A survey operator flies its own four-rotor aircraft from farm tracks and field edges, and repairs them itself. It needs a bare folding quadcopter frame, to which it fits its own motors, propellers, speed controllers, flight controller and battery. One person carries the aircraft in a case, sets it up and changes batteries in the field, without tools or loose parts. Damaged pieces should be replaceable one at a time with hand tools.

Each speed controller rides beneath its motor. Its two 3.5 mm supply leads and thin signal lead stay connected when the frame is folded. A camera or sensor hangs underneath.

The maker is a small machine shop that also cuts sheet. It has no oven or press for laminating, and there is money for two small moulds only.

| Need | Target or limit |
|---|---|
| Volume | 300 a year |
| Motor spacing | 900 mm on the diagonal, for 21 inch propellers |
| Case, inside, propellers off | 600 x 600 x 520 mm |
| Bare frame | 2.2 kg at most |
| Take-off mass | 8 kg |
| Landing | 5 g, level, on both sides |
| Load at each motor | 90 N up (twice full thrust), 21 N down |
| Battery | 2.5 kg, up to 200 x 120 x 80 mm |
| Payload | 2 kg; 200 x 200 mm clear, 230 mm high |
| Motor feet | M3 on circles of 25 to 39 mm |
| Controller boards | M3 on squares of 30.5 to 45 mm |
| Set-up; battery change | 1 minute each |
| Surroundings | wet grass, dust, -10 to 40 °C |
| Price | about €700 |

**Design reasoning**

**What the loads ask**

1. *Thrust governs the arms.* The motor sits 281 mm out from the fold, so 90 N × 0.281 m = 25.3 N m upward. A landing gives 21 N × 0.281 m = 5.9 N m the other way. The joint must be strong upward and needs only a light lock downward.

2. *Landing governs the legs.* 8 kg at 5 g is 392 N, or 98 N on each of four legs.

**Getting 900 mm into the case**

3. *The arms fold down, like an umbrella.* Plug-in arms would fit the case, but they are loose parts and break the wiring. Arms that swing sideways would also fit. Their upright pivots, though, would carry 25.3 N m as a couple over the 40 mm body gap, 630 N at each end, in a running fit whose play tips the motor. With a level pivot, thrust presses the arm against a solid stop.

4. *The legs stay fixed.* They must leave 230 mm for the payload, and the arms, reaching 322 mm from their pivots, hang in that height. Folded, the frame is 519 x 510 x 459 mm over feet and cover. The deck's 30 mm corner radii clear the hanging tubes by about 4 mm; square corners would hit them.

**A joint that thrust closes**

5. *Ledges carry flight.* Each arm socket has two prongs between a bracket's cheeks, on a 5 mm steel pin. Their tails run inboard and lie on two ledges about 15 mm from the pin. At 25.3 N m the ledges take 1,690 N, about 47 MPa on 36 mm² of aluminium. The pin carries some 1,780 N in double shear: 72 MPa at the section weakened by its tapped end.

6. *The latch carries only landing.* A lever hooks over a roller between the prongs. Its line of force passes 13.1 mm from the fold pin, so 5.9 N m becomes 450 N. Had the latch carried thrust, it would see over 1,900 N. The hook's face is an arc about the lever's own pin, so no arm load can turn it open. The rising arm pushes the hook aside and it snaps shut; pushing the tab inboard by 19 degrees frees it.

7. *Play is set, not machined out.* The lever turns on an eccentric pin that moves the hook 0.4 mm either way. This spares close tolerances on bracket, socket, roller and lever.

**Sheet, tube and price**

8. *Most plates and tubes are phenolic laminate.* The shop cannot laminate, so all come as stock. Carbon-epoxy is stiffer and stronger but dearer, and the €700 aim decides for phenolic wherever it can carry the load. In the top plate and the skids it can't, as the check shows, so these are carbon-epoxy, which carries some 400 MPa along its fibres. The top plate is cut from woven sheet with the fibres along the arms. The body plates are 2 mm thick; walls, deck and tray are 1.5 mm.

9. *Arms are 25 x 23 mm tube.* At the socket's mouth 90 N × 240.5 mm / 435 mm³ gives 50 MPa. Slit sleeves grip both ends and a cross screw pins each, so a broken tube is changed with a hex key and a small spanner.

10. *Legs are 20 x 18 mm tube, leaning 21 degrees.* The deck ties them together partway up. A landing bends them there by 98 N × 95.5 mm / 270 mm³ = 35 MPa. Upright legs would bend less, but would narrow the stance.

**A battery that comes out forwards**

11. *A sliding tray sits between body and deck.* Strapping the pack straight to the deck would mean threading straps in a 107 mm gap at every change. On the tray, the pack is strapped in the open. The tray runs in two acetal rails, and two spring pins drop into the deck. Ramps in the deck's edge lift the pins when the tray is pushed home.

**Wires through a moving joint**

12. *Leads follow the arm's middle.* They leave the hollow motor mount by a 16 mm hole, run through the tube, pass between the prongs, which are 9 mm apart, and enter the body beside the lever. The lever is thinned to 2 mm there, in a 10.4 mm gate, leaving 4.2 mm each side for a 3.5 mm lead. Two pairs of windows in the bottom plate pass the battery leads.

**Making, at 300 a year**

- Plates, walls, deck, tray and mount covers: routed from sheet, with no tooling. Inside corners are rounded for the cutter. Carbon-epoxy, sheet or tube, is cut under dust extraction.
- Arm tubes, struts and skids: sawn from stock; arms and struts are drilled.
- Brackets, sockets, mounts, saddles, caps and posts: milled 6061, anodised. Slits suit a saw, and clamp walls follow the tube.
- Skid tees: 6061, turned, then milled.
- Levers: milled 7075, anodised.
- Pillars and rollers: turned aluminium. Pivot and lever pins: turned 42CrMo4, nickel plated.
- Rails: milled acetal, which slides dry.
- Cover in ABS and feet in EPDM: the two moulds. The cover has 2 degrees of draft.
- Latch springs: coiled stainless wire.
- Bought: screws, nuts, dowels, nylon washers, broaching nuts and the M6 spring plungers.

**Assembly and service**

1. Screw pillars and strut sockets to the bottom plate.
2. Build each hinge on the bench: fork, pivot pin, lever, eccentric, then the spring through the back and its set screw. Set the hook and screw the hinge down.
3. Build the bay with its tray, and screw it under the open body.
4. Stand the walls in their slots and fit the top plate.
5. Build each side's skid, tees and struts. Push the struts home before tightening any clamp, then fit the feet.
6. Fit arm tubes and motor mounts. The cross screws leave 0.2 mm of play either way at 12.5 mm radius at each end, 1.8 degrees either way in all, so set the motor faces on a jig before pinching.
7. Fit the cover.

Arms, legs and feet come off without opening the body.

**Check against the brief**

| Target | Verdict |
|---|---|
| 300 a year | Met in method: two moulds, the rest cut from stock |
| 900 mm, 21 inch propellers | Met: neighbours are 636 mm apart, leaving about 100 mm between tips |
| Case | Met: 519 x 510 x 459 mm |
| 2.2 kg | Met at 2.00 kg by a piece-by-piece estimate, still to be weighed |
| 90 N up | Met by working in the top plate only: it is estimated at 110 MPa, more than I trust phenolic to carry, but 400 / 110 leaves carbon-epoxy a factor of 3.6. Full thrust, 45 N, gives half that stress. Not shown in the phenolic parts: before release, the arm tubes' 50 MPa must be set against the tube maker's bending strength, wet, and the bottom plate's stress worked out. The arm sockets' fatigue test, below, is still to be passed |
| 21 N down | Met by working: 450 N on the hook, about 140 MPa in the lever, where 7075-T6 yields at about 500 MPa, a factor of 3.6 |
| 8 kg, 5 g landing | Met by working in the skids. The feet stand 173 mm beyond the leg fittings, so 98 N × 173 mm / 166 mm³ = 102 MPa, too much for phenolic, but 400 / 102 leaves carbon-epoxy tube a factor of 3.9. The legs, at 35 MPa plus what the bending skids add, are to be tested |
| Battery | Size met: 145 mm between rails, 223 mm of tray, 96 mm under the screw heads. The 2.5 kg in a hard landing is to be tested; the deck, 7 mm below, catches a sagging tray |
| Payload | Space met: 232 mm between saddles, 269 mm high; 2 kg to be tested in landing |
| Motor and board patterns | Met by 3.2 mm slots, spanning circles of 25 to 39 mm and squares of 30.5 to 45 mm |
| Leads connected when folded | Room met: 4.2 mm each side of the lever for a 3.5 mm lead, and the gate's 7.5 mm height leaves 4 mm above one for the signal lead; wear from folding is to be tested |
| One minute each | To be tested |
| Wet grass, dust, -10 to 40 °C | To be tested; cut phenolic edges take up water, and wet carbon-epoxy corrodes aluminium where the anodising is worn through |
| €700 | Not costed; stock laminate, sawn tube and only two moulds serve it, but the carbon-epoxy top plate and skids add to it |

One weak spot I don't accept untested: the arm socket's relief holes are highly stressed and need a fatigue test. A crack there can take off an arm in flight and bring 8 kg down on someone, so the wall around them is 2 mm thick. Suppose the socket alone takes the bending there, 90 N × 254.5 mm = 22.9 N m. A 1.2 mm wall, with about 275 mm³ left beside the cut, would see 83 MPa; the 2 mm wall, with about 446 mm³, sees 51 MPa. The edge of a hole sees some three times as much. At full thrust, half the load, that is 125 MPa for the thin wall and 77 MPa for this one, where bare 6061 lasts at about 97 MPa, and anodised 6061 at less. These are hand sums, so no frame is released before the socket has passed the test.

Weak spots I accept: folded arms are held down only by their weight. Resetting a worn latch means lifting the top plate.

design.py (build123d, millimetres) builds the pieces and their assembly, and ends with product, the parts list, where each made piece names the folder of its shop programs. Its other words: bodies: what moves as one, the first standing still; joins: how the copies of a body hold; joints: a tree, each at 0 in the pose drawn; after: joints that move first; holds_by: the pair that keeps a setting, or hand, or load; stops: copies that meet at the end of a range; springs: their two ends; order: each copy with the way it comes from, and how far; show: about six seconds of the product at work; comes_out: pulls right out; carries: the load of its use; yearly: how many are made in a year; spec: the ratings, loads, sizes and flows of such a product; tools: tool points with their payload. Part 1 of 2:

FILE: design.py
"""Folding quadcopter frame, 900 mm, sold bare: four latched arms, a sliding battery tray and fixed skids."""
import math

from build123d import *


def sin(degrees):
    return math.sin(math.radians(degrees))


def cos(degrees):
    return math.cos(math.radians(degrees))


def tan(degrees):
    return math.tan(math.radians(degrees))


def turned(x, y, degrees):
    return x * cos(degrees) - y * sin(degrees), x * sin(degrees) + y * cos(degrees)


def pair(x, y):
    return [(x, y), (-x, y)]


def four(x, y):
    return [(x, y), (-x, y), (-x, -y), (x, -y)]


# Screws and fits. Screws into aluminium are set with medium threadlocker: the sockets' pinch screws at 0.15 N m, other clamp screws at 0.3, the rest at 0.6.
# Those of the cover and the rails bear on plastic: they have a nylon patch instead, and take 0.1 N m.
THREAD, CLEAR, SPOT_D = 2.5, 2.7, 5  # M2.5 throughout: thread, clearance hole, spot face
TAP_DRILL, TAP_DEPTH, PILOT_DEPTH = 2.05, 7.5, 9.5
M3, M3_DRILL, M3_CLEAR = 3, 2.5, 3.4
DOWEL_D, DOWEL_PRESS, DOWEL_RUN, DOWEL_STOP = 3, 2.98, 3.03, 2.4  # the stop is the step at the end of the press fit
PIN_PLAY = 0.03  # of a turned pin in its reamed bore
SEAT_PLAY, LEAD_IN, SLIT = 0.05, 0.4, 1  # a tube's seat before it is pinched; the chamfer at the mouth of a seat or bore; the saw cut of a clamp
RELIEF, RELIEF_HOLE_D = 2, 3  # a socket's slit ends in a cross cut, so that its jaws spring freely; the cut ends in holes
EDGE_BREAK = 0.2  # on turned pieces
BLEND, SMALL_BLEND = 5.2, 3.2  # inside corners of the milled fittings
PLATE, BAY_PLATE, THIN_PLATE, ROUTED_R = 2, 1.5, 1, 0.8  # body; deck, tray and walls; mount covers
TUBE_WALL = 1  # the tubes are ground outside, to 0.05 under size at most

# Body
BODY_TOP, BODY_HALF, BODY_GAP, CORNER_HALF = 424, 128, 40, 15
BODY_FLOOR = BODY_TOP - PLATE - BODY_GAP
BODY_UNDER = BODY_FLOOR - PLATE
CORNER_R = BODY_HALF * math.sqrt(2) - CORNER_HALF
EAR_X, EAR_R, EAR_HOLE_X, EAR_HOLE_D = 129.5, 18, 136.5, 6
HATCH_HALF, HATCH_CUT = 72, 16  # access opening under the cover
MAST_AT, MAST_PITCH, MAST_WINDOW_AT, MAST_WINDOW = (-4.5, -103), 18, (14, -103.5), (7.5, 13)
SPARE_HOLES = four(94, 17.5) + four(116, 13.5)
FLOOR_HOLES = four(75.5, 10) + pair(78, 0) + four(39.5, 29)
LEAD_WINDOWS, LEAD_WINDOW = four(14, 90), (11, 23)
BOARD_PATTERN, M3_SLOT = (30.5, 45), 3.2  # flight controller and power board squares, M3
WALL_AT, WALL_HALF, TAB_X, TAB, TAB_PLAY = 124, 101.8, 49, 7.5, 0.3
PILLAR_D, PILLAR_TAP, PILLAR_PILOT = 5, 9, 11
PILLARS = four(54, 107) + four(78, 32)
DRIVER_HOLE_D = 5  # under the cover, over the screws of the bay's side posts
PRESS_NUT_D, PRESS_NUT_BODY, PRESS_NUT_HIGH = 4.2, 5.56, 1.5  # KF2-M2.5 broaching nut

# Cover
COVER_HALF, COVER_SIDE, COVER_EAVE, COVER_HIGH, COVER_FLAT = 87.5, 55, 20, 35, 42
COVER_WALL, COVER_DRAFT, COVER_EDGE, COVER_LIP, COVER_ROOT = 1.3, 2, 2.5, 1.2, 0.5
COVER_SCREWS, LUG_D, BOSS_D, BOSS_HIGH = four(94, 56), 10, 5.6, 6
ARROW, ARROW_DEEP, NOTCH_D = [(0, -80.5), (7, -67), (-7, -67)], 0.4, 6

# Arm, along its own axis from the fold pin
WHEELBASE, DIHEDRAL, FOLD = 900, 5, 90
ARMS = {"front right": -45, "front left": -135, "rear right": 45, "rear left": 135}
ARM_D, ARM_START, ARM_LENGTH = 25, 10, 228  # roll-wrapped tube 25 x 23
SLEEVE_R, SLEEVE_FLAT = 13.75, 13.5
SOCKET_START, SOCKET_END, SOCKET_BOLT = 7, 40.5, 20
SOCKET_THICK_R, SOCKET_THICK_START = 14.5, 20  # thicker around the relief holes; it starts where the folded socket is clear of the bottom plate, and the step's foot keeps the cutter's radius
PINCH_HALF, PINCH_LOW, PINCH_START, PINCH_SCREWS = 4, 19.5, 27.5, [(31, -16.3), (37, -16.3)]
SAW_R, SOCKET_SAW = 12.5, (34, -23)  # the slitting saw, and where its centre stops
# Thrust stretches the sleeve's underside, so its cross cut is shallow and ends in large holes, drilled square to the wall.
SOCKET_RELIEF_END, SOCKET_RELIEF_D, SOCKET_RELIEF_ANGLE = (PINCH_START - RELIEF / 2, -10), 4, 40  # the angle counts from the slit
PRONG_IN, PRONG_OUT, PRONG_TOP, PRONG_TAIL, PRONG_TOE, WIRE_HALF = 4.5, 9.65, 7.5, 17, 8, 10.5
ROLLER_AT, ROLLER_D, ROLLER_LENGTH, CATCH_PIN = (-13.5, 4), 5, 8.8, 16
WASHER_D, WASHER_BORE, WASHER_THICK, WASHER_SEAT_D, WASHER_SINK = 10, 5.3, 1, 10.3, 0.8

# Motor mount, from the motor's axis
MOUNT_HALF, MOUNT_LOW, MOUNT_WALL, MOUNT_ROOF, NOSE_R = 41.5, -10, 1.2, 2, 26
FRONT_BOSS, REAR_BOSS, MOUNT_BOSS_R, MOUNT_WAIST = (26.3, 24.3), (-35.5, 22.3), 3.2, (-35.5, 23)
MOUNT_SCREWS = [(x, side * y) for x, y in (FRONT_BOSS, REAR_BOSS) for side in (1, -1)]
COLLAR_END, COLLAR_FLOOR, COLLAR_BOLT, WIRE_HOLE_D = -77, -43, -70, 16
WING_HALF, WING_ROOT, WING_R, WING_Y, WING_X = 5.5, 14.5, 3.3, 15.5, (-70.5, -56)
WING_SCREWS = [(x, side * WING_Y) for x in WING_X for side in (1, -1)]
COLLAR_SAW = (-54.5, 22.5)
MOTOR_HOLE_D, MOTOR_CIRCLES = 15, (25, 39)  # M3 motor feet on circles of 25 to 39
WINDOW_IN, WINDOW_OUT, WINDOW_HALF = 21, 36.5, 3.5
CHEVRONS, CHEVRON_BACK, CHEVRON_HALF, CHEVRON_WIDE = (-61.5, -54, -46.5), 4, 5, 1.5
VENT_X, VENT_Z, VENT_WIDE, VENT_SAW_R, VENT_DEEP = (-24, 18), (-5, -0.5, 4, 8.5), 1.5, 5, 2.8
PLUG_WINDOW_AT, PLUG_WINDOW = (-29, 0), (10, 10)
MOTOR_U = ARM_START + ARM_LENGTH - COLLAR_FLOOR

# Hinge, outward and upward from the fold pin
PIVOT_R = WHEELBASE / 2 - turned(MOTOR_U, SLEEVE_FLAT, DIHEDRAL)[0]
PIVOT_DROP = 27
PIVOT_Z = BODY_TOP - PIVOT_DROP
HINGE_TOP, HINGE_LOW = BODY_TOP - PLATE - PIVOT_Z, BODY_FLOOR - PIVOT_Z
CHEEK_IN, CHEEK_OUT, CHEEK_BEVEL = 10, 15, 0.8
CHEEK_Y = (CHEEK_IN + CHEEK_OUT) / 2
HINGE_BACK, HINGE_FACE, NOSE, NOSE_TOP, NOSE_HOLE, NOSE_HOLE_D = -52.5, -5.5, 6, 15, (0, 10.5), 2.5
HINGE_TOP_SCREWS, HINGE_LOW_SCREWS, HINGE_RAIL = (-8.5, -28.5, -48.5), (-16, -48.5), 6
CHIN = [((z * cos(FOLD - DIHEDRAL) + SLEEVE_FLAT) / -sin(FOLD - DIHEDRAL), z) for z in (HINGE_LOW, -NOSE)]  # the folded socket lies flat on it
NOTCH_PLAY = 1  # between the folded socket and the bottom plate
LEDGE, LEDGE_TOP, LEDGE_STEP = (-27.5, -13), -5.5, -9.5  # the ledges take the thrust of flight
LEDGE_GAP, BRIDGE_BACK, BRIDGE_R = 7.2, -16.5, 1.6  # the lever's slot, and the bridge ahead of it that ties the cheeks together
WEB, WEB_Z, WINDOW_FRONT = (-46, -38), (2, 12), -12
# The motor's leads, two of 3.5 and a thin one, run under the pivot and the roller between the prongs, then through
# a gate on each side of the lever's waist, and under the web. The gate keeps them off the ledges and out of the hook.
GATE_FRONT, GATE_HALF, GATE_R, WAIST = -22.5, 5.2, 1.5, 2
# The pivot is plain through both cheeks. Its screw bottoms on its end, and so cannot draw the cheeks in.
PIVOT_D, PIVOT_LENGTH, PIVOT_TAP, PIVOT_TAP_PILOT, PIVOT_SCREW = 5, 2 * CHEEK_OUT + 0.05, 6, 8, 5
PIVOT_HEAD_D, PIVOT_HEAD, PIVOT_HEAD_R = 7.5, 2, 1.4
KEY, KEY_DEEP, KEY_PILOT = 3, 2.5, (2.9, 3.3)  # the hex socket of the pivot pin and of the lever pin

# Latch. The hook's face is an arc about the lever's pin: no load on the arm can turn the lever, and it cannot wedge. Hook and pins are greased.
LEVER_PIN, LEVER_BORE, LEVER_BOSS_R = (-22, -10), 5, 4
LEVER_SWING, LEVER_SPARE = 19, 1.5  # degrees to let go, and from the roller to the near end of the top plate's slot
HOOK_LAP, HOOK_TIP, HOOK_TIP_R, THROAT_R = 7, 1.4, 0.4, 1.6  # the lap is in degrees
LEVER_WIDE, LEVER_FRONT, LEVER_BACK, LEVER_HEEL, LEVER_SLOT, TAIL_SLOT = 7, -20, -22.6, -24, 8.6, (-27.5, -17)
TAB_SLOT = [LEVER_PIN[0] + (x - LEVER_PIN[0] - (PIVOT_DROP - LEVER_PIN[1]) * sin(a)) / cos(a) for x, a in ((LEVER_BACK, LEVER_SWING), (LEVER_FRONT, -LEVER_SPARE))]
ROLLER_HOME = turned(*ROLLER_AT, DIHEDRAL)
ROLLER_REACH = math.dist(ROLLER_HOME, LEVER_PIN)
HOOK_R, HOOK_CONTACT = ROLLER_REACH + ROLLER_D / 2, math.degrees(math.atan2(ROLLER_HOME[1] - LEVER_PIN[1], ROLLER_HOME[0] - LEVER_PIN[0]))
# The lever's pin is an eccentric, drawn in the middle of its range, and moves the hook by its throw either way. With the prongs on
# the ledges it is turned until the hook just snaps home without shake; its nut then locks its shoulder on the far ledge, at 0.6 N m.
THROW, JOURNAL_D, JOURNAL, STEM_D, STEM, STEM_THREAD = 0.4, 6, 6.5, 3.2, 16.5, 8
ECCENTRIC, THROW_ANGLE = LEDGE_GAP + 0.1, HOOK_CONTACT - 90
JOURNAL_AT = tuple(a - b for a, b in zip(LEVER_PIN, turned(THROW, 0, THROW_ANGLE)))
SPRING_D, SPRING_WIRE, SPRING_COILS, SPRING_FREE = 4.8, 0.7, 13, 21.5
PLUG_D, PLUG_LENGTH = 6, 6  # the spring goes in last, through the web, and an M6 set screw closes the hole flush
SPRING_Z, SPRING_ENDS, SPRING_SEAT_D = sum(WEB_Z) / 2, (WEB[0] + PLUG_LENGTH, LEVER_HEEL + 2), 5.5
SPRING_FITTED = SPRING_ENDS[1] - SPRING_ENDS[0]

# Landing gear; lengths along a strut count from the skid's axis
SKID_X, SKID_D, SKID_LENGTH = 246, 16, 500  # roll-wrapped tube 16 x 14
FOOT_D, FOOT_RIM_D, FOOT_NECK_D, FOOT_STEPS, FOOT_GRIP, FOOT_RIBS = 27, 25, 20, (5, 9, 19.5, 23.5, 27), 0.6, 10
SKID_Z = FOOT_D / 2
STRUT_Y, STRUT_LEAN, STRUT_D, STRUT_START, STRUT_LENGTH = 56, 21, 20, 16, 370  # roll-wrapped tube 20 x 18
STRUT_REACH = (BODY_UNDER - SKID_Z) / cos(STRUT_LEAN)
STRUT_TOP_X = SKID_X - STRUT_REACH * sin(STRUT_LEAN)
TEE_D, TEE_FLAT, TEE_RING_R, TEE_TOP, TEE_BOLT, TEE_SCREW, TEE_SCREW_SEAT = 23.5, 11, 9.5, 36, 28, 12, 8.5
TEE_BARREL, TEE_SHOULDER = 24, 4
TEE_PLAY = 0.2  # the skid's bore has none and the strut's seat this much, so that the jaws close on the skid first
CUP_R, CUP_MOUTH, CUP_FLANGE, CUP_FOOT = 11.25, -26.5, -7.5, 3  # the strut socket, from the body's underside
CUP_FLOOR = STRUT_START + STRUT_LENGTH - STRUT_REACH
CUP_CORE_D = 17  # lightens the socket above the strut's end
CUP_LUG, CUP_LUG_TOP, CUP_SCREWS, CUP_SAW = 17, -13.5, [(13.8, -23), (13.8, -17)], (20.5, -20.2)
CUP_RELIEF_END = (5, CUP_LUG_TOP + RELIEF / 2)
FLANGE_X, FLANGE_Y, FLANGE_EAR_R = 109.5, 15, 5
FLANGE_SCREWS = four(FLANGE_X, STRUT_Y - FLANGE_Y) + four(FLANGE_X, STRUT_Y + FLANGE_Y)
CLAMP_AT, CLAMP_WIDE, CLAMP_GAP, CLAMP_Y, CLAMP_HALF, CAP_R, CAP_EAR = 271, 9, 0.4, 13.7, 16.7, 11.5, 3.4
SADDLE_EAR, SADDLE_HALF, SADDLE_END_X, SADDLE_HIGH = 7, 8, 116, 11
SADDLE_BOLT_X, SADDLE_SLOT, SADDLE_RECESS, SADDLE_SEAT = 125, 5, 7, 6.5

# Battery bay
POST_LENGTH, POST_WIDE, POST_THICK, POST_SLOT, POST_END, POST_BRIDGE = 107, 13, 5, 8, 13, 6
POST_END_SCREW, POST_CROSS_SCREW = 3.75, 3.5  # the screws of both ends lie on one line
POST_HOLES = [(0, z) for z in (POST_CROSS_SCREW, POST_LENGTH / 2, POST_LENGTH - POST_CROSS_SCREW)]
POST_X, POST_Y, REAR_POST_X, REAR_POST_Y = 82, 52, 26, 111.5
DECK_TOP = BODY_UNDER - POST_LENGTH
DECK_UNDER = DECK_TOP - BAY_PLATE
DECK, DECK_R, DECK_SPARE_HOLES = (268, 238), 30, [spot for x in (70, POST_X) for y in (88, 100) for spot in four(x, y)]
RAIL_LENGTH, RAIL_WIDE, RAIL_HIGH, RAIL_GROOVE, RAIL_PLAY, RAIL_SCREW_X, RAIL_SCREWS = 148, 7, 11, 2.2, 0.2, 76.9, (-69, 0, 69)
# Each end of a groove is a funnel that gathers the tray from the deck up; a horn above it bars the rail's top.
FUNNEL, FUNNEL_TOP, HORN, HORN_R, RAIL_TAP = 18, 15, 17, 1.6, (10, 12)
RAIL_X = POST_X - POST_THICK / 2 - RAIL_WIDE
TRAY_LIFT, TRAY_FRONT, TRAY_EAR_R, TRAY_PULL_AT, TRAY_PULL, TRAY_TRAVEL = 7, -118.5, 7.5, (0, -106), (18, 4), 185
TRAY_HALF, TRAY_REAR = RAIL_X + RAIL_GROOVE - RAIL_PLAY, REAR_POST_Y - POST_WIDE / 2
STRAP_X, STRAP_Y, STRAP_SLOT = (17.5, 34, 50.5, 67), (-88, -44, 0, 44, 88), (22, 3)
PLUNGERS, PLUNGER_THREAD, PLUNGER_PIN, PLUNGER_LIFT = pair(77, TRAY_FRONT + TRAY_EAR_R), 6, 4, 4  # M6 indexing plunger
PLUNGER_SEAT_D, PLUNGER_CATCH_D = 6.2, 4.5
# Pushed home, the tray latches by itself: the pins' cones ride up two ramps in the deck's front edge.
PLUNGER_PROUD, PLUNGER_POINT_D, PLUNGER_CONE, RAMP_SLOPE, RAMP_R = 0.2, 1, 30, 20, 6
RING_D, RING_WIRE, RING_Z = 17, 2, 19.5

CORNER_ANGLES = list(ARMS.values())
POSTS = [(x, y, 90 if x > 0 else -90) for x, y in four(POST_X, POST_Y)] + [(x, y, -90) for x, y in pair(REAR_POST_X, REAR_POST_Y)]
POST_SCREWS = [(x - POST_END_SCREW * cos(a), y - POST_END_SCREW * sin(a)) for x, y, a in POSTS]
POST_SPARES = [(x + POST_END_SCREW * cos(a), y + POST_END_SCREW * sin(a)) for x, y, a in POSTS[:4]]
RAIL_HOLES = [spot for y in RAIL_SCREWS for spot in pair(RAIL_SCREW_X, y)]
ON_BASE = (Align.CENTER, Align.CENTER, Align.MIN)


def at_corners(reaches):
    """The hinge screws of all four corners, on the plates."""
    return [turned(PIVOT_R + x, side * CHEEK_Y, a) for a in CORNER_ANGLES for x in reaches for side in (1, -1)]


TOP_SCREWS = at_corners(HINGE_TOP_SCREWS) + PILLARS + FLANGE_SCREWS
MAST_HOLES = [MAST_AT] + [(MAST_AT[0] + x, MAST_AT[1] + y) for x, y in four(MAST_PITCH / 2, MAST_PITCH / 2)]
TOP_HOLES = TOP_SCREWS + SPARE_HOLES + MAST_HOLES
BOTTOM_HOLES = at_corners(HINGE_LOW_SCREWS) + PILLARS + FLANGE_SCREWS + POST_SCREWS + SPARE_HOLES + FLOOR_HOLES
DECK_HOLES = POST_SCREWS + POST_SPARES + RAIL_HOLES + DECK_SPARE_HOLES


# Sketches


def outline(*corners):
    """A polygon; a third number rounds that corner."""
    with BuildSketch() as shape:
        Polygon(*[corner[:2] for corner in corners], align=None)
        for x, y, *radius in corners:
            if radius and radius[0]:
                fillet(shape.vertices().sort_by_distance((x, y, 0))[0], radius[0])
    return shape.sketch


def window(x0, x1, y0, y1, radius=0):
    return outline((x0, y0, radius), (x1, y0, radius), (x1, y1, radius), (x0, y1, radius))


def both_sides(*corners):
    """The corners of one half and their mirror image across the x axis."""
    return [*corners, *[(x, -y, *radius) for x, y, *radius in reversed(corners)]]


def inside_corners(shape):
    """The sharp corners of a sketch that point into it."""
    face = shape.face()
    share = lambda v: sum(face.is_inside(Vector(v) + Vector(*turned(0.05, 0, a + 1))) for a in range(0, 360, 10))
    return [v for v in face.vertices() if share(v) > 19]


def octagon(half, side, radius=0):
    return outline(*[(*turned(half, y, a), radius) for a in (0, 90, 180, 270) for y in (-side, side)])


def saw_cut(start, end, radius):
    """What a slitting saw sweeps between two places of its centre."""
    with BuildSketch() as cut:
        SlotCenterPoint(tuple((a + b) / 2 for a, b in zip(start, end)), end, 2 * radius)
    return cut.sketch


def plate_slots(inner, outer):
    """A body plate's slots for the wall tabs and for the levers."""
    with BuildSketch() as slots:
        with PolarLocations(WALL_AT, 4):
            with Locations((0, TAB_X), (0, -TAB_X)):
                SlotCenterToCenter(TAB + TAB_PLAY, BAY_PLATE + TAB_PLAY, rotation=90)
        with PolarLocations(PIVOT_R + (inner + outer) / 2, 4, 45):
            RectangleRounded(outer - inner, LEVER_SLOT, ROUTED_R)
    return slots.sketch


def top_plate_sketch():
    with BuildSketch() as plate:
        add(octagon(BODY_HALF, BODY_HALF - CORNER_HALF * math.sqrt(2), 1))
        with Locations(pair(EAR_X, 0)):
            Circle(EAR_R)
        fillet(inside_corners(plate), 5)
        add(octagon(HATCH_HALF, HATCH_HALF - HATCH_CUT, 10), mode=Mode.SUBTRACT)
        add(plate_slots(*TAB_SLOT), mode=Mode.SUBTRACT)
        with Locations(MAST_WINDOW_AT):
            RectangleRounded(*MAST_WINDOW, ROUTED_R, mode=Mode.SUBTRACT)
    return plate.sketch


def bottom_plate_sketch():
    """Each corner is notched to clear the folded arm."""
    notch = both_sides((CORNER_R, -CORNER_HALF, 0.5), (CORNER_R, -SLEEVE_FLAT, 0.5), (PIVOT_R + CHIN[0][0] - NOTCH_PLAY, -7.5, 4))
    small, large = (pitch / math.sqrt(2) for pitch in BOARD_PATTERN)
    with BuildSketch() as plate:
        add(outline(*[(*turned(x, y, a), radius) for a in sorted(CORNER_ANGLES) for x, y, radius in notch]))
        add(plate_slots(*TAIL_SLOT), mode=Mode.SUBTRACT)
        with Locations(LEAD_WINDOWS):
            RectangleRounded(*LEAD_WINDOW, 1.5, mode=Mode.SUBTRACT)
        with PolarLocations((small + large) / 2, 4, 45):
            SlotCenterToCenter(large - small, M3_SLOT, mode=Mode.SUBTRACT)
    return plate.sketch


def side_wall_sketch():
    with BuildSketch() as wall:
        Rectangle(2 * WALL_HALF, BODY_GAP)
        with Locations(pair(TAB_X, 0)):
            Rectangle(TAB, BODY_GAP + 2 * PLATE)
        with Locations([spot for side in (1, -1) for spot in four(TAB_X + side * (TAB / 2 + 1), BODY_GAP / 2)]):
            Circle(1, mode=Mode.SUBTRACT)  # relief at the root of each tab
    return wall.sketch


def deck_sketch():
    with BuildSketch() as deck:
        RectangleRounded(*DECK, DECK_R)
    return deck.sketch


def tray_sketch():
    ear = PLUNGERS[0][0] + TRAY_EAR_R
    neck = TRAY_FRONT + 2 * TRAY_EAR_R
    right = [(ear, TRAY_FRONT, 7), (ear, neck - 3, 4), (TRAY_HALF, neck + 7, 6), (TRAY_HALF, TRAY_REAR, 6)]
    with BuildSketch() as tray:
        add(outline(*right, *[(-x, y, radius) for x, y, radius in reversed(right)]))
        with Locations([spot for x in STRAP_X for y in STRAP_Y for spot in pair(x, y)]):
            SlotOverall(*STRAP_SLOT, rotation=90, mode=Mode.SUBTRACT)
        with Locations(TRAY_PULL_AT):
            SlotOverall(*TRAY_PULL, mode=Mode.SUBTRACT)
    return tray.sketch


def cheek_sketch():
    rail_top, rail_low = HINGE_TOP - HINGE_RAIL, HINGE_LOW + HINGE_RAIL
    return outline((HINGE_BACK, HINGE_LOW, 1), (*CHIN[0], 1), (*CHIN[1], SMALL_BLEND), (NOSE, -NOSE, NOSE), (NOSE, NOSE_TOP, 2.5),
                   (HINGE_FACE, NOSE_TOP, SMALL_BLEND), (HINGE_FACE, HINGE_TOP, 1), (HINGE_BACK, HINGE_TOP, 1), (HINGE_BACK, rail_top, 1),
                   (WEB[0], rail_top, SMALL_BLEND), (WEB[0], rail_low, SMALL_BLEND), (HINGE_BACK, rail_low, 1))


def nose_sketch():
    """The line of the cheeks' inner bevel, which leads the prongs in. It runs out above and below."""
    low, high = -2 * NOSE, HINGE_TOP + NOSE
    return outline((HINGE_BACK, low), (NOSE, low), (NOSE, NOSE_TOP, 2.5), (HINGE_FACE, NOSE_TOP, SMALL_BLEND), (HINGE_FACE, high), (HINGE_BACK, high))


def cheek_window_sketch():
    back, sill, top, low = WEB[1], WEB_Z[0], HINGE_TOP - HINGE_RAIL, HINGE_LOW + HINGE_RAIL
    return outline((back, low, SMALL_BLEND), (LEDGE[0], low, SMALL_BLEND), (LEDGE[0], sill, 1), (WINDOW_FRONT, sill, SMALL_BLEND), (WINDOW_FRONT, top, SMALL_BLEND), (back, top, SMALL_BLEND))


def bracket_gaps():
    """What is milled out between the cheeks: each plan, with its lower and its upper level."""
    far, near = HINGE_BACK - 2 * BLEND, NOSE + 2 * BLEND
    gap = lambda x0, x1, radius=BLEND: window(x0, x1, -CHEEK_IN, CHEEK_IN, radius)
    with BuildSketch() as gate:
        add([gap(GATE_FRONT, near), window(WEB[1] + 0.5, 0, -GATE_HALF, GATE_HALF, GATE_HALF - 0.1)])
        fillet(inside_corners(gate), GATE_R)
    return {"above the web": (gap(far, near), WEB_Z[1], HINGE_TOP),
            "ahead of the web": (gap(WEB[1], near), WEB_Z[0], WEB_Z[1]),
            "down to the ledges, with the gate": (gate.sketch, LEDGE_TOP, WEB_Z[0]),
            "ahead of the ledges": (gap(LEDGE[1], near), LEDGE_STEP, LEDGE_TOP),
            "under the web": (gap(far, LEDGE[0], SMALL_BLEND), HINGE_LOW, WEB_Z[0]),
            "for the lever": (lever_slot_sketch(), HINGE_LOW, LEDGE_TOP)}


def lever_slot_sketch(wider=0):
    half = LEDGE_GAP / 2 + wider
    return window(LEDGE[0] - 2 * BRIDGE_R - wider, BRIDGE_BACK + wider, -half, half, BRIDGE_R + wider)


def lever_sketch():
    """Finger tabs above and below the body. The throat's back rests on the roller, and the rising arm pushes the hook aside by its ramp."""
    pin_x, pin_z = LEVER_PIN
    from_pin = lambda radius, angle: tuple(a + b for a, b in zip(LEVER_PIN, turned(radius, 0, angle)))
    lean = HOOK_CONTACT - math.degrees(math.acos((LEVER_BOSS_R + ROLLER_D / 2) / ROLLER_REACH))
    tip = HOOK_CONTACT - HOOK_LAP
    with BuildSketch() as throat:
        Circle(HOOK_R)
        add(Rot(0, 0, lean) * window(LEVER_BOSS_R, HOOK_R, 0, HOOK_R), mode=Mode.INTERSECT)
        fillet(throat.vertices().sort_by(Axis.Y)[-1], THROAT_R)
    with BuildSketch() as lever:
        add(outline((-25.3, -26.3, 0.8), (-20.3, -20.5, 8), (-20.3, pin_z), from_pin(LEVER_BOSS_R, lean), from_pin(ROLLER_REACH, tip),
                    (*from_pin(HOOK_R + HOOK_TIP, tip), 0.8), (LEVER_FRONT, 22.5, 6), (LEVER_FRONT, 32.6, 12), (-25, 40.3, 0.9), (-26.8, 39.1, 0.9), (LEVER_BACK, 32.2, 10),
                    (LEVER_BACK, 22, 10), (LEVER_HEEL, 12, 10), (LEVER_HEEL, WEB_Z[0], 10), (pin_x - LEVER_BOSS_R, pin_z), (-22.8, pin_z), (-22.8, -19.8, 6), (-26.9, -24.9, 0.8)))
        with Locations(LEVER_PIN):
            Circle(LEVER_BOSS_R)
            add(throat.sketch, mode=Mode.SUBTRACT)
        fillet(lever.vertices().sort_by_distance((*from_pin(HOOK_R, tip), 0))[0], HOOK_TIP_R)
        fillet(inside_corners(lever), THROAT_R)
    return lever.sketch


def waist_sketch():
    """Where the lever is thinned for the motor's leads: from its boss to the top of the gate."""
    pin_x, pin_z = LEVER_PIN
    with BuildSketch() as waist:
        add(window(pin_x - 3 * LEVER_BOSS_R, pin_x + 3 * LEVER_BOSS_R, pin_z - LEVER_BOSS_R, WEB_Z[0]))
        with Locations(LEVER_PIN):
            Circle(LEVER_BOSS_R, mode=Mode.SUBTRACT)
            Rectangle(2 * LEVER_BOSS_R, LEVER_BOSS_R, align=(Align.CENTER, Align.MAX), mode=Mode.SUBTRACT)
    return waist.sketch


def sleeve_sketch(radius, lug):
    """A clamp sleeve seen along its tube, with the pinch lug toward +x."""
    with BuildSketch() as sleeve:
        Circle(radius)
        add(outline(*both_sides((0, -PINCH_HALF), (lug, -PINCH_HALF, 1))))
        fillet(inside_corners(sleeve), BLEND)
    return sleeve.sketch


def relief_sketch(end):
    """The cross cut above a strut socket's pinch lug, from its end hole outward."""
    with BuildSketch() as relief:
        with Locations(end):
            Circle(RELIEF_HOLE_D / 2)
            Rectangle(PINCH_LOW, RELIEF, align=(Align.MIN, Align.CENTER))
    return relief.sketch


def socket_side_sketch():
    """The prongs' tails lie flat on the bracket's ledges when the arm is out."""
    heel, toe = (turned(x, LEDGE_TOP, -DIHEDRAL) for x in (-PRONG_TAIL, -PRONG_TOE))
    return outline((SOCKET_END, SLEEVE_FLAT), (SOCKET_START, SLEEVE_FLAT), (1, PRONG_TOP, BLEND), (-PRONG_TAIL, PRONG_TOP, 3.5), (*heel, 0.5), (*toe, 6),
                   (0, -PRONG_TOP, BLEND), (SOCKET_START, -SLEEVE_FLAT), (PINCH_START, -SLEEVE_FLAT, SMALL_BLEND), (PINCH_START, -PINCH_LOW, 2), (SOCKET_END, -PINCH_LOW, 2))


def mount_box_sketch():
    front = (FRONT_BOSS[0], FRONT_BOSS[1] + MOUNT_BOSS_R)
    with BuildSketch() as box:
        add(outline(*both_sides((-MOUNT_HALF, WING_ROOT), (REAR_BOSS[0] - MOUNT_BOSS_R + 0.3, REAR_BOSS[1]), MOUNT_WAIST, front)))
        with Locations((MOUNT_HALF - NOSE_R, 0)):
            Circle(NOSE_R)
        with Locations(MOUNT_SCREWS):
            Circle(MOUNT_BOSS_R)
        fillet(inside_corners(box), BLEND)
    return box.sketch


def mount_plan_sketch():
    """The box with the collar's scalloped wings."""
    with BuildSketch() as plan:
        add(mount_box_sketch())
        add(window(COLLAR_END, -MOUNT_HALF, -WING_ROOT, WING_ROOT))
        with Locations(WING_SCREWS):
            Circle(WING_R)
        fillet(inside_corners(plan), SMALL_BLEND)
    return plan.sketch


def mount_room_sketch():
    front = (FRONT_BOSS[0], FRONT_BOSS[1] + MOUNT_BOSS_R - MOUNT_WALL)
    waist = (MOUNT_WAIST[0], MOUNT_WAIST[1] - MOUNT_WALL)
    with BuildSketch() as room:
        add(outline(*both_sides((2 - MOUNT_HALF, WING_ROOT - 1), waist, front)))
        with Locations((MOUNT_HALF - NOSE_R, 0)):
            Circle(NOSE_R - MOUNT_WALL)
        with Locations(MOUNT_SCREWS):
            Circle(MOUNT_BOSS_R, mode=Mode.SUBTRACT)
        fillet([v for v in room.vertices() if abs(v.Y) > 1], SMALL_BLEND)
    return room.sketch


def collar_sketch():
    """The collar seen along its tube, with both wings."""
    with BuildSketch() as collar:
        Circle(SLEEVE_R)
        Rectangle(4 * SLEEVE_R, 2 * WING_HALF)
        fillet(inside_corners(collar), BLEND)
    return collar.sketch


def motor_slots_sketch():
    small, large = MOTOR_CIRCLES
    with BuildSketch() as slots:
        with PolarLocations((small + large) / 4, 4, 45):
            SlotCenterToCenter((large - small) / 2, M3_SLOT)
    return slots.sketch


def mount_windows_sketch():
    with BuildSketch() as one:
        add(outline(*both_sides((WINDOW_IN, WINDOW_HALF), (2 * WINDOW_IN, WINDOW_HALF + WINDOW_IN))))
        Circle(WINDOW_OUT, mode=Mode.INTERSECT)
        fillet(one.vertices().filter_by(lambda v: abs(v.Y) > 1), SMALL_BLEND)
    with BuildSketch() as both:
        with PolarLocations(0, 2):
            add(one.sketch)
    return both.sketch


def chevron_lines():
    return [[(x - CHEVRON_BACK, CHEVRON_HALF), (x, 0), (x - CHEVRON_BACK, -CHEVRON_HALF)] for x in CHEVRONS]


def chevrons_sketch():
    with BuildSketch() as chevrons:
        for left, tip, right in chevron_lines():
            add([saw_cut(left, tip, CHEVRON_WIDE / 2), saw_cut(right, tip, CHEVRON_WIDE / 2)])
    return chevrons.sketch


def vent_line(side):
    """Where the centre of the saw runs that cuts the vents of one side."""
    slope = (FRONT_BOSS[1] + MOUNT_BOSS_R - MOUNT_WAIST[1]) / (FRONT_BOSS[0] - MOUNT_WAIST[0])
    return [(x, side * (MOUNT_WAIST[1] + slope * (x - MOUNT_WAIST[0]) + VENT_SAW_R - VENT_DEEP)) for x in VENT_X]


def mount_cover_sketch():
    with BuildSketch() as cover:
        add(mount_box_sketch())
        Circle(MOTOR_HOLE_D / 2, mode=Mode.SUBTRACT)
        add(motor_slots_sketch(), mode=Mode.SUBTRACT)
        with Locations(PLUG_WINDOW_AT):
            RectangleRounded(*PLUG_WINDOW, 1.3, mode=Mode.SUBTRACT)
    return cover.sketch


def cup_point(x, z):
    """A point given level and plumb from the top of a strut's axis, as seen along the strut."""
    return turned(x, z, -STRUT_LEAN)


def cup_flange_sketch():
    ear = cup_point(FLANGE_X - STRUT_TOP_X, -CUP_FOOT)[0]
    with BuildSketch() as flange:
        add(sleeve_sketch(CUP_R, CUP_LUG))
        with Locations((ear, 0)):
            SlotCenterToCenter(2 * FLANGE_Y, 2 * FLANGE_EAR_R, rotation=90)
        fillet(inside_corners(flange), BLEND)
    return flange.sketch


def cup_side_sketch():
    rise = tan(STRUT_LEAN)
    edge = CUP_R + 1
    return outline((-edge, CUP_MOUTH), (CUP_LUG, CUP_MOUTH), (CUP_LUG, CUP_LUG_TOP), (edge, CUP_LUG_TOP, SMALL_BLEND), (edge, -edge * rise), (-edge, edge * rise))


def saddle_point(x, z):
    """A point given across and above the floor, as seen from the middle of a deck clamp along its strut."""
    across, along = turned(x - SKID_X, z - SKID_Z, -STRUT_LEAN)
    return across, along - CLAMP_AT


def saddle_plan_sketch():
    with BuildSketch() as plan:
        add(outline(*both_sides((-CLAMP_GAP, CLAMP_HALF, 0.5), (-SADDLE_EAR, CLAMP_HALF, 2), (-SADDLE_EAR - 7, SADDLE_HALF, BLEND), (-38, SADDLE_HALF))))
        Circle(STRUT_D / 2, mode=Mode.SUBTRACT)
    return plan.sketch


def saddle_side_sketch():
    low = DECK_UNDER - SADDLE_HIGH
    with BuildSketch() as side:
        add(outline(saddle_point(SADDLE_END_X, DECK_UNDER), saddle_point(SADDLE_END_X, low), saddle_point(SKID_X, low), saddle_point(SKID_X, DECK_UNDER)))
        add(window(-SKID_X, -CLAMP_GAP, -CLAMP_WIDE / 2, SKID_X), mode=Mode.INTERSECT)
    return side.sketch


def saddle_slot_sketch(width):
    with BuildSketch() as slot:
        SlotCenterToCenter(SADDLE_SLOT, width)
    return slot.sketch


def cap_sketch():
    with BuildSketch() as cap:
        Circle(CAP_R)
        add(window(-CAP_R, CAP_EAR, -CLAMP_HALF, CLAMP_HALF, 1))
        fillet(inside_corners(cap), 2.1)
        add(window(-CAP_R, CLAMP_GAP, -CLAMP_HALF, CLAMP_HALF), mode=Mode.SUBTRACT)
        Circle(STRUT_D / 2, mode=Mode.SUBTRACT)
    return cap.sketch


def tee_side_sketch():
    with BuildSketch() as side:
        with BuildLine():
            Polyline((-TEE_RING_R, 0), (-TEE_FLAT, STRUT_START), (-TEE_FLAT, TEE_TOP), (TEE_FLAT, TEE_TOP), (TEE_FLAT, STRUT_START), (TEE_RING_R, 0))
            ThreePointArc((TEE_RING_R, 0), (0, -TEE_RING_R), (-TEE_RING_R, 0))
        make_face()
    return side.sketch


def post_sketch():
    slot = (POST_LENGTH - 2 * POST_END - POST_BRIDGE) / 2
    with BuildSketch() as post:
        Rectangle(POST_WIDE, POST_LENGTH, align=(Align.CENTER, Align.MIN))
        with Locations((0, POST_END + slot / 2), (0, POST_LENGTH - POST_END - slot / 2)):
            RectangleRounded(POST_SLOT, slot, SMALL_BLEND, mode=Mode.SUBTRACT)
    return post.sketch


def rail_sketch():
    end = RAIL_LENGTH / 2
    right = [(end, 0), (end, HORN, 1), (end - FUNNEL, HORN, 0.5), (end - FUNNEL, RAIL_HIGH, HORN_R)]
    return outline(*right, *[(-y, z, *radius) for y, z, *radius in reversed(right)])


def groove_sketch():
    low, high, end = TRAY_LIFT - RAIL_PLAY, TRAY_LIFT + BAY_PLATE + RAIL_PLAY, RAIL_LENGTH / 2
    right = [(end - FUNNEL, low, 10), (end - 1, 0), (end + 3, 0), (end + 3, FUNNEL_TOP), (end, FUNNEL_TOP), (end - FUNNEL, high, 10)]
    return outline(*right, *[(-y, z, *radius) for y, z, *radius in reversed(right)])


def ramp_line(x):
    """Where the centre of the ball runs that cuts a ramp in the deck's edge."""
    y, z = turned(0, RAMP_R, RAMP_SLOPE)
    return [(x, y - DECK[1] / 2 + rise / tan(RAMP_SLOPE), z + rise) for rise in (BAY_PLATE + 0.5, -0.1)]


def bore(start, way, diameter, depth):
    """A flat-bottomed hole, to be subtracted."""
    return Solid.make_cylinder(diameter / 2, depth, Plane(start, z_dir=way))


def lead_in(mouth, way, diameter):
    """The chamfer at the mouth of a bore that goes the given way, to be subtracted."""
    return Solid.make_cone(diameter / 2 + LEAD_IN, diameter / 2, LEAD_IN, Plane(mouth, z_dir=way))


def seat(mouth, way, diameter, depth):
    """The flat-bottomed seat of a tube or pin with its lead-in, to be subtracted."""
    return [bore(mouth, way, diameter, depth), lead_in(mouth, way, diameter)]


def tapped(start, way, depth=TAP_DEPTH, pilot=PILOT_DEPTH):
    """A blind M2.5 hole with its pilot, to be subtracted."""
    return [bore(start, way, THREAD, depth), bore(start, way, TAP_DRILL, pilot)]


# Body


def make_top_plate():
    with BuildPart() as plate:
        extrude(top_plate_sketch(), PLATE)
        with Locations(TOP_HOLES):
            Hole(CLEAR / 2)
        with Locations(COVER_SCREWS):
            Hole(PRESS_NUT_D / 2)
        with Locations(pair(EAR_HOLE_X, 0)):
            Hole(EAR_HOLE_D / 2)
        with Locations(POST_SCREWS[:4]):
            Hole(DRIVER_HOLE_D / 2)
    return plate.part


def make_bottom_plate():
    with BuildPart() as plate:
        extrude(bottom_plate_sketch(), PLATE)
        with Locations(BOTTOM_HOLES):
            Hole(CLEAR / 2)
    return plate.part


def make_side_wall():
    with BuildPart() as wall:
        extrude(side_wall_sketch(), BAY_PLATE)
    return wall.part


def make_pillar():
    with BuildPart() as pillar:
        Cylinder(PILLAR_D / 2, BODY_GAP, align=ON_BASE)
        chamfer(pillar.edges().filter_by(GeomType.CIRCLE), EDGE_BREAK)
        for z, way in ((0, 1), (BODY_GAP, -1)):
            add(tapped((0, 0, z), (0, 0, way), PILLAR_TAP, PILLAR_PILOT), mode=Mode.SUBTRACT)
    return pillar.part


def cover_form(inset):
    """The cover's faceted form, so far inside its skin: an eight-sided wall under a four-sided roof."""
    slope = (COVER_HIGH - COVER_EAVE) / (COVER_HALF - COVER_FLAT)
    top = COVER_HIGH - inset
    reach = lambda z: COVER_FLAT + (COVER_HIGH - inset * math.hypot(1, slope) - z) / slope
    with BuildPart() as form:
        extrude(octagon(COVER_HALF - inset, COVER_SIDE - inset * (math.sqrt(2) - 1)), top, taper=COVER_DRAFT)
        loft([Plane.XY.offset(z) * window(-reach(z), reach(z), -reach(z), reach(z)) for z in (0, top)], mode=Mode.INTERSECT)
        fillet(form.edges().filter_by(lambda edge: edge.center().Z > 1), COVER_EDGE - inset)
    return form.part


def cover_outside():
    with BuildPart() as cover:
        add(cover_form(0))
        with BuildSketch() as lip:
            add(octagon(COVER_HALF + COVER_LIP, COVER_SIDE + COVER_LIP / 2, COVER_EDGE))
            with Locations([(x - math.copysign(LUG_D / 2, x), y) for x, y in COVER_SCREWS]):
                SlotCenterToCenter(LUG_D, LUG_D)
        extrude(amount=COVER_WALL)
        with Locations(COVER_SCREWS):
            Cone(BOSS_D / 2 + 0.2, BOSS_D / 2, BOSS_HIGH, align=ON_BASE)
        ledge = cover.faces().filter_by(Plane.XY).group_by(Axis.Z)[1][0]
        fillet([edge for wire in ledge.inner_wires() for edge in wire.edges()], COVER_ROOT)
        with BuildPart(mode=Mode.SUBTRACT):  # the arrow points to the front
            extrude(outline(*ARROW), COVER_HIGH)
            add(cover_form(ARROW_DEEP), mode=Mode.SUBTRACT)
    return cover.part


def cover_room():
    """The room under the cover, with the notch for the mast's lead and the screw holes."""
    with BuildPart() as room:
        add(cover_form(COVER_WALL))
        notch = outline((-NOTCH_D / 2, 0), (NOTCH_D / 2, 0), (NOTCH_D / 2 - 0.4, 4, 2), (0.4 - NOTCH_D / 2, 4, 2))
        extrude(Plane.XZ.offset(COVER_HALF - 2 * COVER_WALL) * notch, 2 * COVER_WALL + COVER_LIP)
        with Locations(COVER_SCREWS):
            Cone(CLEAR / 2 + 0.15, CLEAR / 2, BOSS_HIGH, align=ON_BASE)
    return room.part


def make_cover():
    with BuildPart() as cover:
        add(cover_outside())
        add(cover_room(), mode=Mode.SUBTRACT)
    return cover.part


# Hinge and latch


def make_hinge_bracket():
    journal_x, journal_z = JOURNAL_AT
    with BuildPart() as bracket:
        extrude(Plane.XZ * cheek_sketch(), CHEEK_OUT, both=True)
        chamfer([edge for side in (0, -1) for edge in bracket.faces().sort_by(Axis.Y)[side].edges()], CHEEK_BEVEL)
        extrude(Plane.XZ * cheek_window_sketch(), CHEEK_OUT, both=True, mode=Mode.SUBTRACT)
        for plan, z0, z1 in bracket_gaps().values():
            extrude(Plane.XY.offset(z0) * plan, z1 - z0, mode=Mode.SUBTRACT)
        extrude(Plane.XY.offset(HINGE_LOW) * lever_slot_sketch(LEAD_IN), LEAD_IN, taper=45, mode=Mode.SUBTRACT)
        with BuildPart(mode=Mode.SUBTRACT):
            root = Plane.XZ.offset(-CHEEK_IN - CHEEK_BEVEL)
            extrude(root * window(HINGE_FACE - 2, NOSE, -NOSE, HINGE_TOP), CHEEK_BEVEL)
            extrude(root * nose_sketch(), CHEEK_BEVEL, taper=45, mode=Mode.SUBTRACT)
            mirror(about=Plane.XZ)
        add(seat((0, CHEEK_OUT, 0), (0, -1, 0), PIVOT_D, 2 * CHEEK_OUT), mode=Mode.SUBTRACT)
        with Locations(Plane.XZ):
            with Locations(JOURNAL_AT):
                Hole(STEM_D / 2)
            with Locations(NOSE_HOLE):
                Hole(NOSE_HOLE_D / 2)
        add([*seat((journal_x, CHEEK_OUT, journal_z), (0, -1, 0), JOURNAL_D, CHEEK_OUT), bore((journal_x, -CHEEK_IN, journal_z), (0, -1, 0), M3_CLEAR, CHEEK_OUT)], mode=Mode.SUBTRACT)
        add(bore((WEB[0], 0, SPRING_Z), (1, 0, 0), PLUG_D, WEB[1] - WEB[0]), mode=Mode.SUBTRACT)
        for screws, z, way in ((HINGE_TOP_SCREWS, HINGE_TOP, -1), (HINGE_LOW_SCREWS, HINGE_LOW, 1)):
            add([hole for x in screws for y in (CHEEK_Y, -CHEEK_Y) for hole in tapped((x, y, z), (0, 0, way))], mode=Mode.SUBTRACT)
    return bracket.part


def socket_relief_axes():
    """The end holes of the arm socket's cross cut: a point on the tube's axis, and the way out from there."""
    return [(Vector(SOCKET_RELIEF_END[0], 0, 0), Vector(0, side * sin(SOCKET_RELIEF_ANGLE), -cos(SOCKET_RELIEF_ANGLE))) for side in (1, -1)]


def make_arm_socket():
    along_tube = Plane((SOCKET_END, 0, 0), x_dir=(0, 0, -1), z_dir=(-1, 0, 0))
    catch = (ROLLER_AT[0], -PRONG_OUT, ROLLER_AT[1])
    cut_x, cut_z = SOCKET_RELIEF_END
    with BuildPart() as socket:
        extrude(along_tube * sleeve_sketch(SLEEVE_R, PINCH_LOW), SOCKET_END + 2 * PRONG_TAIL)
        extrude(along_tube * sleeve_sketch(SOCKET_THICK_R, PINCH_LOW), SOCKET_END - SOCKET_THICK_START)
        extrude(Plane.XZ * socket_side_sketch(), SLEEVE_R + 1, both=True, mode=Mode.INTERSECT)
        for y0, y1 in ((PRONG_OUT, SLEEVE_R), (-PRONG_IN, PRONG_IN), (-SLEEVE_R, -PRONG_OUT)):
            extrude(window(-2 * PRONG_TAIL, SOCKET_START, y0, y1), SLEEVE_R, both=True, mode=Mode.SUBTRACT)
        add(seat((SOCKET_END, 0, 0), (-1, 0, 0), ARM_D + SEAT_PLAY, SOCKET_END - ARM_START), mode=Mode.SUBTRACT)
        extrude(Plane.YZ * window(-PRONG_IN, PRONG_IN, -WIRE_HALF, WIRE_HALF, SMALL_BLEND), ARM_START, mode=Mode.SUBTRACT)  # way for the motor's leads
        with Locations(Plane.XZ):
            Hole(PIVOT_D / 2)
            with Locations(ROLLER_AT):
                Hole(DOWEL_STOP / 2)
        # The catch pin slides through the near prong and is pressed into the far one only, so the prongs stay apart
        add([*seat(catch, (0, 1, 0), DOWEL_D, PRONG_OUT), bore(catch, (0, 1, 0), DOWEL_PRESS, PRONG_OUT + CATCH_PIN / 2)], mode=Mode.SUBTRACT)
        for side in (1, -1):
            floor = (0, side * (PRONG_OUT - WASHER_SINK), 0)
            add([bore(floor, (0, side, 0), WASHER_SEAT_D, WASHER_THICK), lead_in(floor, (0, -side, 0), PIVOT_D)], mode=Mode.SUBTRACT)
        with Locations((SOCKET_BOLT, 0, 0)):
            Hole(CLEAR / 2)
        add(pinch_cuts(PINCH_SCREWS, SOCKET_SAW, (SOCKET_END + SAW_R, SOCKET_SAW[1])), mode=Mode.SUBTRACT)
        extrude(Plane.XZ * window(cut_x - RELIEF / 2, cut_x + RELIEF / 2, cut_z - PINCH_LOW, cut_z), SLEEVE_R, both=True, mode=Mode.SUBTRACT)
        add([bore(centre, out, SOCKET_RELIEF_D, PINCH_LOW) for centre, out in socket_relief_axes()], mode=Mode.SUBTRACT)
    return socket.part


def pinch_cuts(screws, saw_stop, saw_start):
    """The slit of a sleeve's lug, and the holes of its screws: spot face and clearance toward -y, thread toward +y."""
    cuts = [Solid.extrude((Plane.XZ.offset(-SLIT / 2) * saw_cut(saw_start, saw_stop, SAW_R)).face(), (0, -SLIT, 0))]
    for x, z in screws:
        cuts += [bore((x, 0, z), (0, 1, 0), THREAD, 2 * PINCH_HALF), bore((x, 0, z), (0, -1, 0), CLEAR, PINCH_HALF), bore((x, -PINCH_HALF, z), (0, -1, 0), SPOT_D, 2 * PINCH_HALF)]
    return cuts


def key_socket(top):
    """A pin's broached hex socket with its pilot, to be subtracted."""
    with BuildPart() as socket:
        with BuildSketch(Plane.XY.offset(top)):
            RegularPolygon(KEY / 2, 6, major_radius=False)
        extrude(amount=-KEY_DEEP)
        add(bore((0, 0, top), (0, 0, -1), *KEY_PILOT))
    return socket.part

def make_pivot_pin():
    shank, end = (PIVOT_D - PIN_PLAY) / 2, (0, 0, -PIVOT_LENGTH)
    with BuildPart() as pin:
        revolve(Plane.XZ * outline((0, -PIVOT_LENGTH), (shank - LEAD_IN, -PIVOT_LENGTH), (shank, LEAD_IN - PIVOT_LENGTH), (shank, 0),
                                   (PIVOT_HEAD_D / 2, 0), (PIVOT_HEAD_D / 2, PIVOT_HEAD, PIVOT_HEAD_R), (0, PIVOT_HEAD)), Axis.Z)
        add([key_socket(PIVOT_HEAD), bore(end, (0, 0, 1), M3, PIVOT_TAP), bore(end, (0, 0, 1), M3_DRILL, PIVOT_TAP_PILOT)], mode=Mode.SUBTRACT)
    return pin.part


def make_lever_pin():
    """From the shoulder that is drawn against the far ledge: the stem below it, the eccentric and the journal above."""
    stem, journal, top = (STEM_D - PIN_PLAY) / 2, (JOURNAL_D - PIN_PLAY) / 2, ECCENTRIC + JOURNAL
    with BuildPart() as pin:
        revolve(Plane.XZ * outline((0, -STEM), (M3 / 2 - LEAD_IN, -STEM), (M3 / 2, LEAD_IN - STEM), (M3 / 2, STEM_THREAD - STEM), (stem, STEM_THREAD - STEM), (stem, 0), (0, 0)), Axis.Z)
        with Locations((THROW, 0, 0)):
            Cylinder((LEVER_BORE - PIN_PLAY) / 2, ECCENTRIC, align=ON_BASE)
        revolve(Plane.XZ * outline((0, ECCENTRIC), (journal, ECCENTRIC), (journal, top - EDGE_BREAK), (journal - EDGE_BREAK, top), (0, top)), Axis.Z)
        add(key_socket(top), mode=Mode.SUBTRACT)
    return pin.part


def make_latch_lever():
    with BuildPart() as lever:
        extrude(Plane.XZ * lever_sketch(), LEVER_WIDE / 2, both=True)
        for side in (1, -1):
            extrude(Plane.XZ.offset(side * WAIST / 2) * waist_sketch(), side * LEVER_WIDE, mode=Mode.SUBTRACT)
        add(seat((LEVER_PIN[0], LEVER_WIDE / 2, LEVER_PIN[1]), (0, -1, 0), LEVER_BORE, LEVER_WIDE), mode=Mode.SUBTRACT)
        add(bore((SPRING_ENDS[1], 0, SPRING_Z), (-1, 0, 0), SPRING_SEAT_D, SPRING_FITTED), mode=Mode.SUBTRACT)
    return lever.part


def make_catch_roller():
    with BuildPart() as roller:
        Cylinder(ROLLER_D / 2, ROLLER_LENGTH)
        chamfer(roller.edges().filter_by(GeomType.CIRCLE), EDGE_BREAK)
        Hole(DOWEL_RUN / 2)
    return roller.part


def make_latch_spring():
    return make_tube(SPRING_D, SPRING_FITTED, wall=SPRING_WIRE)


# Arm


def make_tube(diameter, length, holes=(), wall=TUBE_WALL):
    with BuildPart() as tube:
        with BuildSketch():
            Circle(diameter / 2)
            Circle(diameter / 2 - wall, mode=Mode.SUBTRACT)
        extrude(amount=length)
        for z in holes:
            with Locations(Plane.YZ.shift_origin((0, 0, z))):
                Hole(CLEAR / 2)
    return tube.part


ARM_HOLES = (SOCKET_BOLT - ARM_START, MOTOR_U + COLLAR_BOLT - ARM_START)
STRUT_HOLES = (TEE_BOLT - STRUT_START,)


def make_arm_tube():
    return make_tube(ARM_D, ARM_LENGTH, ARM_HOLES)


def make_motor_mount():
    with BuildPart() as mount:
        extrude(Plane.YZ.offset(COLLAR_END) * collar_sketch(), -MOUNT_HALF - COLLAR_END)
        extrude(Plane.XY.offset(MOUNT_LOW) * window(-MOUNT_HALF, 2 * MOUNT_HALF, -MOUNT_HALF, MOUNT_HALF), SLEEVE_FLAT - MOUNT_LOW)
        extrude(mount_plan_sketch(), SLEEVE_FLAT, both=True, mode=Mode.INTERSECT)
        extrude(Plane.XY.offset(MOUNT_LOW) * mount_room_sketch(), SLEEVE_FLAT - MOUNT_ROOF - MOUNT_LOW, mode=Mode.SUBTRACT)
        add([*seat((COLLAR_END, 0, 0), (1, 0, 0), ARM_D + SEAT_PLAY, COLLAR_FLOOR - COLLAR_END), bore((COLLAR_FLOOR, 0, 0), (1, 0, 0), WIRE_HOLE_D, WIRE_HOLE_D)], mode=Mode.SUBTRACT)
        Hole(MOTOR_HOLE_D / 2)
        extrude(motor_slots_sketch(), SLEEVE_R, mode=Mode.SUBTRACT)
        extrude(mount_windows_sketch(), SLEEVE_R, mode=Mode.SUBTRACT)
        extrude(chevrons_sketch(), SLEEVE_R, both=True, mode=Mode.SUBTRACT)
        with Locations((COLLAR_BOLT, 0, 0)):
            Hole(CLEAR / 2)
        for side in (1, -1):
            stop, y = COLLAR_SAW
            extrude(saw_cut((COLLAR_END - SAW_R, side * y), (stop, side * y), SAW_R), SLIT / 2, both=True, mode=Mode.SUBTRACT)
            for z in VENT_Z:
                extrude(Plane.XY.offset(z) * saw_cut(*vent_line(side), VENT_SAW_R), VENT_WIDE / 2, both=True, mode=Mode.SUBTRACT)
        for x, y in WING_SCREWS:
            add([bore((x, y, 0), (0, 0, -1), THREAD, SLEEVE_R), bore((x, y, 0), (0, 0, 1), CLEAR, SLEEVE_R), bore((x, y, WING_HALF), (0, 0, 1), SPOT_D, SLEEVE_R)], mode=Mode.SUBTRACT)
        for x, y in MOUNT_SCREWS:
            add(tapped((x, y, MOUNT_LOW), (0, 0, 1)), mode=Mode.SUBTRACT)
    return mount.part


def make_mount_cover():
    with BuildPart() as cover:
        extrude(mount_cover_sketch(), THIN_PLATE)
        with Locations(MOUNT_SCREWS):
            Hole(CLEAR / 2)
    return cover.part


# Landing gear


def cup_seats():
    """Where the strut socket's two screws bear, and the way in which they go."""
    x, z = cup_point(FLANGE_X - STRUT_TOP_X, -CUP_FOOT)
    return [(x, y, z) for y in (FLANGE_Y, -FLANGE_Y)], Vector(sin(STRUT_LEAN), 0, cos(STRUT_LEAN))


def make_strut_socket():
    seats, up = cup_seats()
    with BuildPart() as cup:
        extrude(Plane.XY.offset(CUP_MOUTH) * sleeve_sketch(CUP_R, CUP_LUG), CUP_FLANGE - CUP_MOUTH)
        extrude(Plane.XY.offset(CUP_FLANGE) * cup_flange_sketch(), -2 * CUP_FLANGE)
        extrude(Plane.XZ * cup_side_sketch(), 2 * FLANGE_Y, both=True, mode=Mode.INTERSECT)
        add(seat((0, 0, CUP_MOUTH), (0, 0, 1), STRUT_D + SEAT_PLAY, CUP_FLOOR - CUP_MOUTH), mode=Mode.SUBTRACT)
        Hole(CUP_CORE_D / 2)
        for spot in seats:
            add([bore(spot, up, CLEAR, 2 * CUP_FOOT), bore(spot, -up, SPOT_D, 2 * CUP_FOOT)], mode=Mode.SUBTRACT)
        add(pinch_cuts(CUP_SCREWS, CUP_SAW, (CUP_SAW[0], CUP_MOUTH - SAW_R)), mode=Mode.SUBTRACT)
        extrude(Plane.XZ * relief_sketch(CUP_RELIEF_END), CUP_R, both=True, mode=Mode.SUBTRACT)
    return cup.part


def make_mirrored_strut_socket():
    """The second socket of each side: the heads of its pinch screws face away from the first."""
    with BuildPart() as cup:
        add(make_strut_socket())
        mirror(about=Plane.XZ, mode=Mode.REPLACE)
    return cup.part


def make_strut():
    return make_tube(STRUT_D, STRUT_LENGTH, STRUT_HOLES)


def saddle_seat():
    """The plane on which the deck bolt's head bears."""
    x, z = saddle_point(SADDLE_BOLT_X, DECK_UNDER - SADDLE_SEAT)
    return Plane((x, 0, z), x_dir=(cos(STRUT_LEAN), 0, -sin(STRUT_LEAN)), z_dir=(sin(STRUT_LEAN), 0, cos(STRUT_LEAN)))


def make_deck_saddle():
    with BuildPart() as saddle:
        extrude(saddle_plan_sketch(), 2 * SADDLE_HIGH, both=True)
        extrude(Plane.XZ * saddle_side_sketch(), CLAMP_HALF + 1, both=True, mode=Mode.INTERSECT)
        extrude(saddle_seat() * saddle_slot_sketch(M3_CLEAR), SADDLE_HIGH, mode=Mode.SUBTRACT)
        extrude(saddle_seat() * saddle_slot_sketch(SADDLE_RECESS), -SADDLE_HIGH, mode=Mode.SUBTRACT)
        add([bore((0, y, 0), (-1, 0, 0), THREAD, 2 * SADDLE_EAR) for y in (CLAMP_Y, -CLAMP_Y)], mode=Mode.SUBTRACT)
    return saddle.part


def make_clamp_cap():
    with BuildPart() as cap:
        extrude(cap_sketch(), CLAMP_WIDE / 2, both=True)
        for y in (CLAMP_Y, -CLAMP_Y):
            add([bore((0, y, 0), (1, 0, 0), CLEAR, CAP_R), bore((CAP_EAR, y, 0), (1, 0, 0), SPOT_D, CAP_R)], mode=Mode.SUBTRACT)
    return cap.part


def make_skid_tee():
    with BuildPart() as tee:
        Cylinder(TEE_D / 2, TEE_TOP, align=ON_BASE)
        extrude(Plane.XY.offset(TEE_SHOULDER) * window(-TEE_FLAT, TEE_FLAT, -TEE_BARREL / 2, TEE_BARREL / 2), -TEE_SHOULDER - TEE_FLAT)
        extrude(Plane.XZ * tee_side_sketch(), TEE_D, both=True, mode=Mode.INTERSECT)
        add(seat((0, 0, TEE_TOP), (0, 0, -1), STRUT_D + TEE_PLAY, TEE_TOP - STRUT_START), mode=Mode.SUBTRACT)
        for side in (1, -1):
            add(seat((0, side * TEE_BARREL / 2, 0), (0, -side, 0), SKID_D, TEE_BARREL / 2), mode=Mode.SUBTRACT)
        Box(SLIT, 2 * TEE_D, TEE_TOP, align=ON_BASE, mode=Mode.SUBTRACT)
        add([bore((-TEE_D / 2, 0, TEE_BOLT), (1, 0, 0), CLEAR, TEE_D), bore((0, 0, TEE_SCREW), (-1, 0, 0), THREAD, TEE_D),
             bore((0, 0, TEE_SCREW), (1, 0, 0), CLEAR, TEE_D), bore((TEE_SCREW_SEAT, 0, TEE_SCREW), (1, 0, 0), SPOT_D, TEE_D)], mode=Mode.SUBTRACT)
    return tee.part


def make_skid():
    return make_tube(SKID_D, SKID_LENGTH)


def foot_outside():
    rim, neck, ring = FOOT_RIM_D / 2, FOOT_NECK_D / 2, FOOT_D / 2
    a, b, c, d, end = FOOT_STEPS
    with BuildPart() as foot:
        revolve(Plane.XZ * outline((0, 0), (rim, 0, 2), (rim, a, 1), (neck, a, 0.5), (neck, b, 0.5), (ring, b, 1.5), (ring, c, 1.5), (neck, c, 0.5),
                                   (neck, d, 0.5), (rim, d, 1), (rim, end, 1.5), (0, end)), Axis.Z)
        with Locations((0, 0, b)):
            with PolarLocations(ring + 1.5, FOOT_RIBS):
                Cylinder(2, c - b, align=ON_BASE, mode=Mode.SUBTRACT)
        for low, high in ((a, b), (c, d)):
            with Locations((0, 0, low)):
                with PolarLocations(neck - 1.2, FOOT_RIBS):
                    Cylinder(2, high - low, align=ON_BASE)
    return foot.part
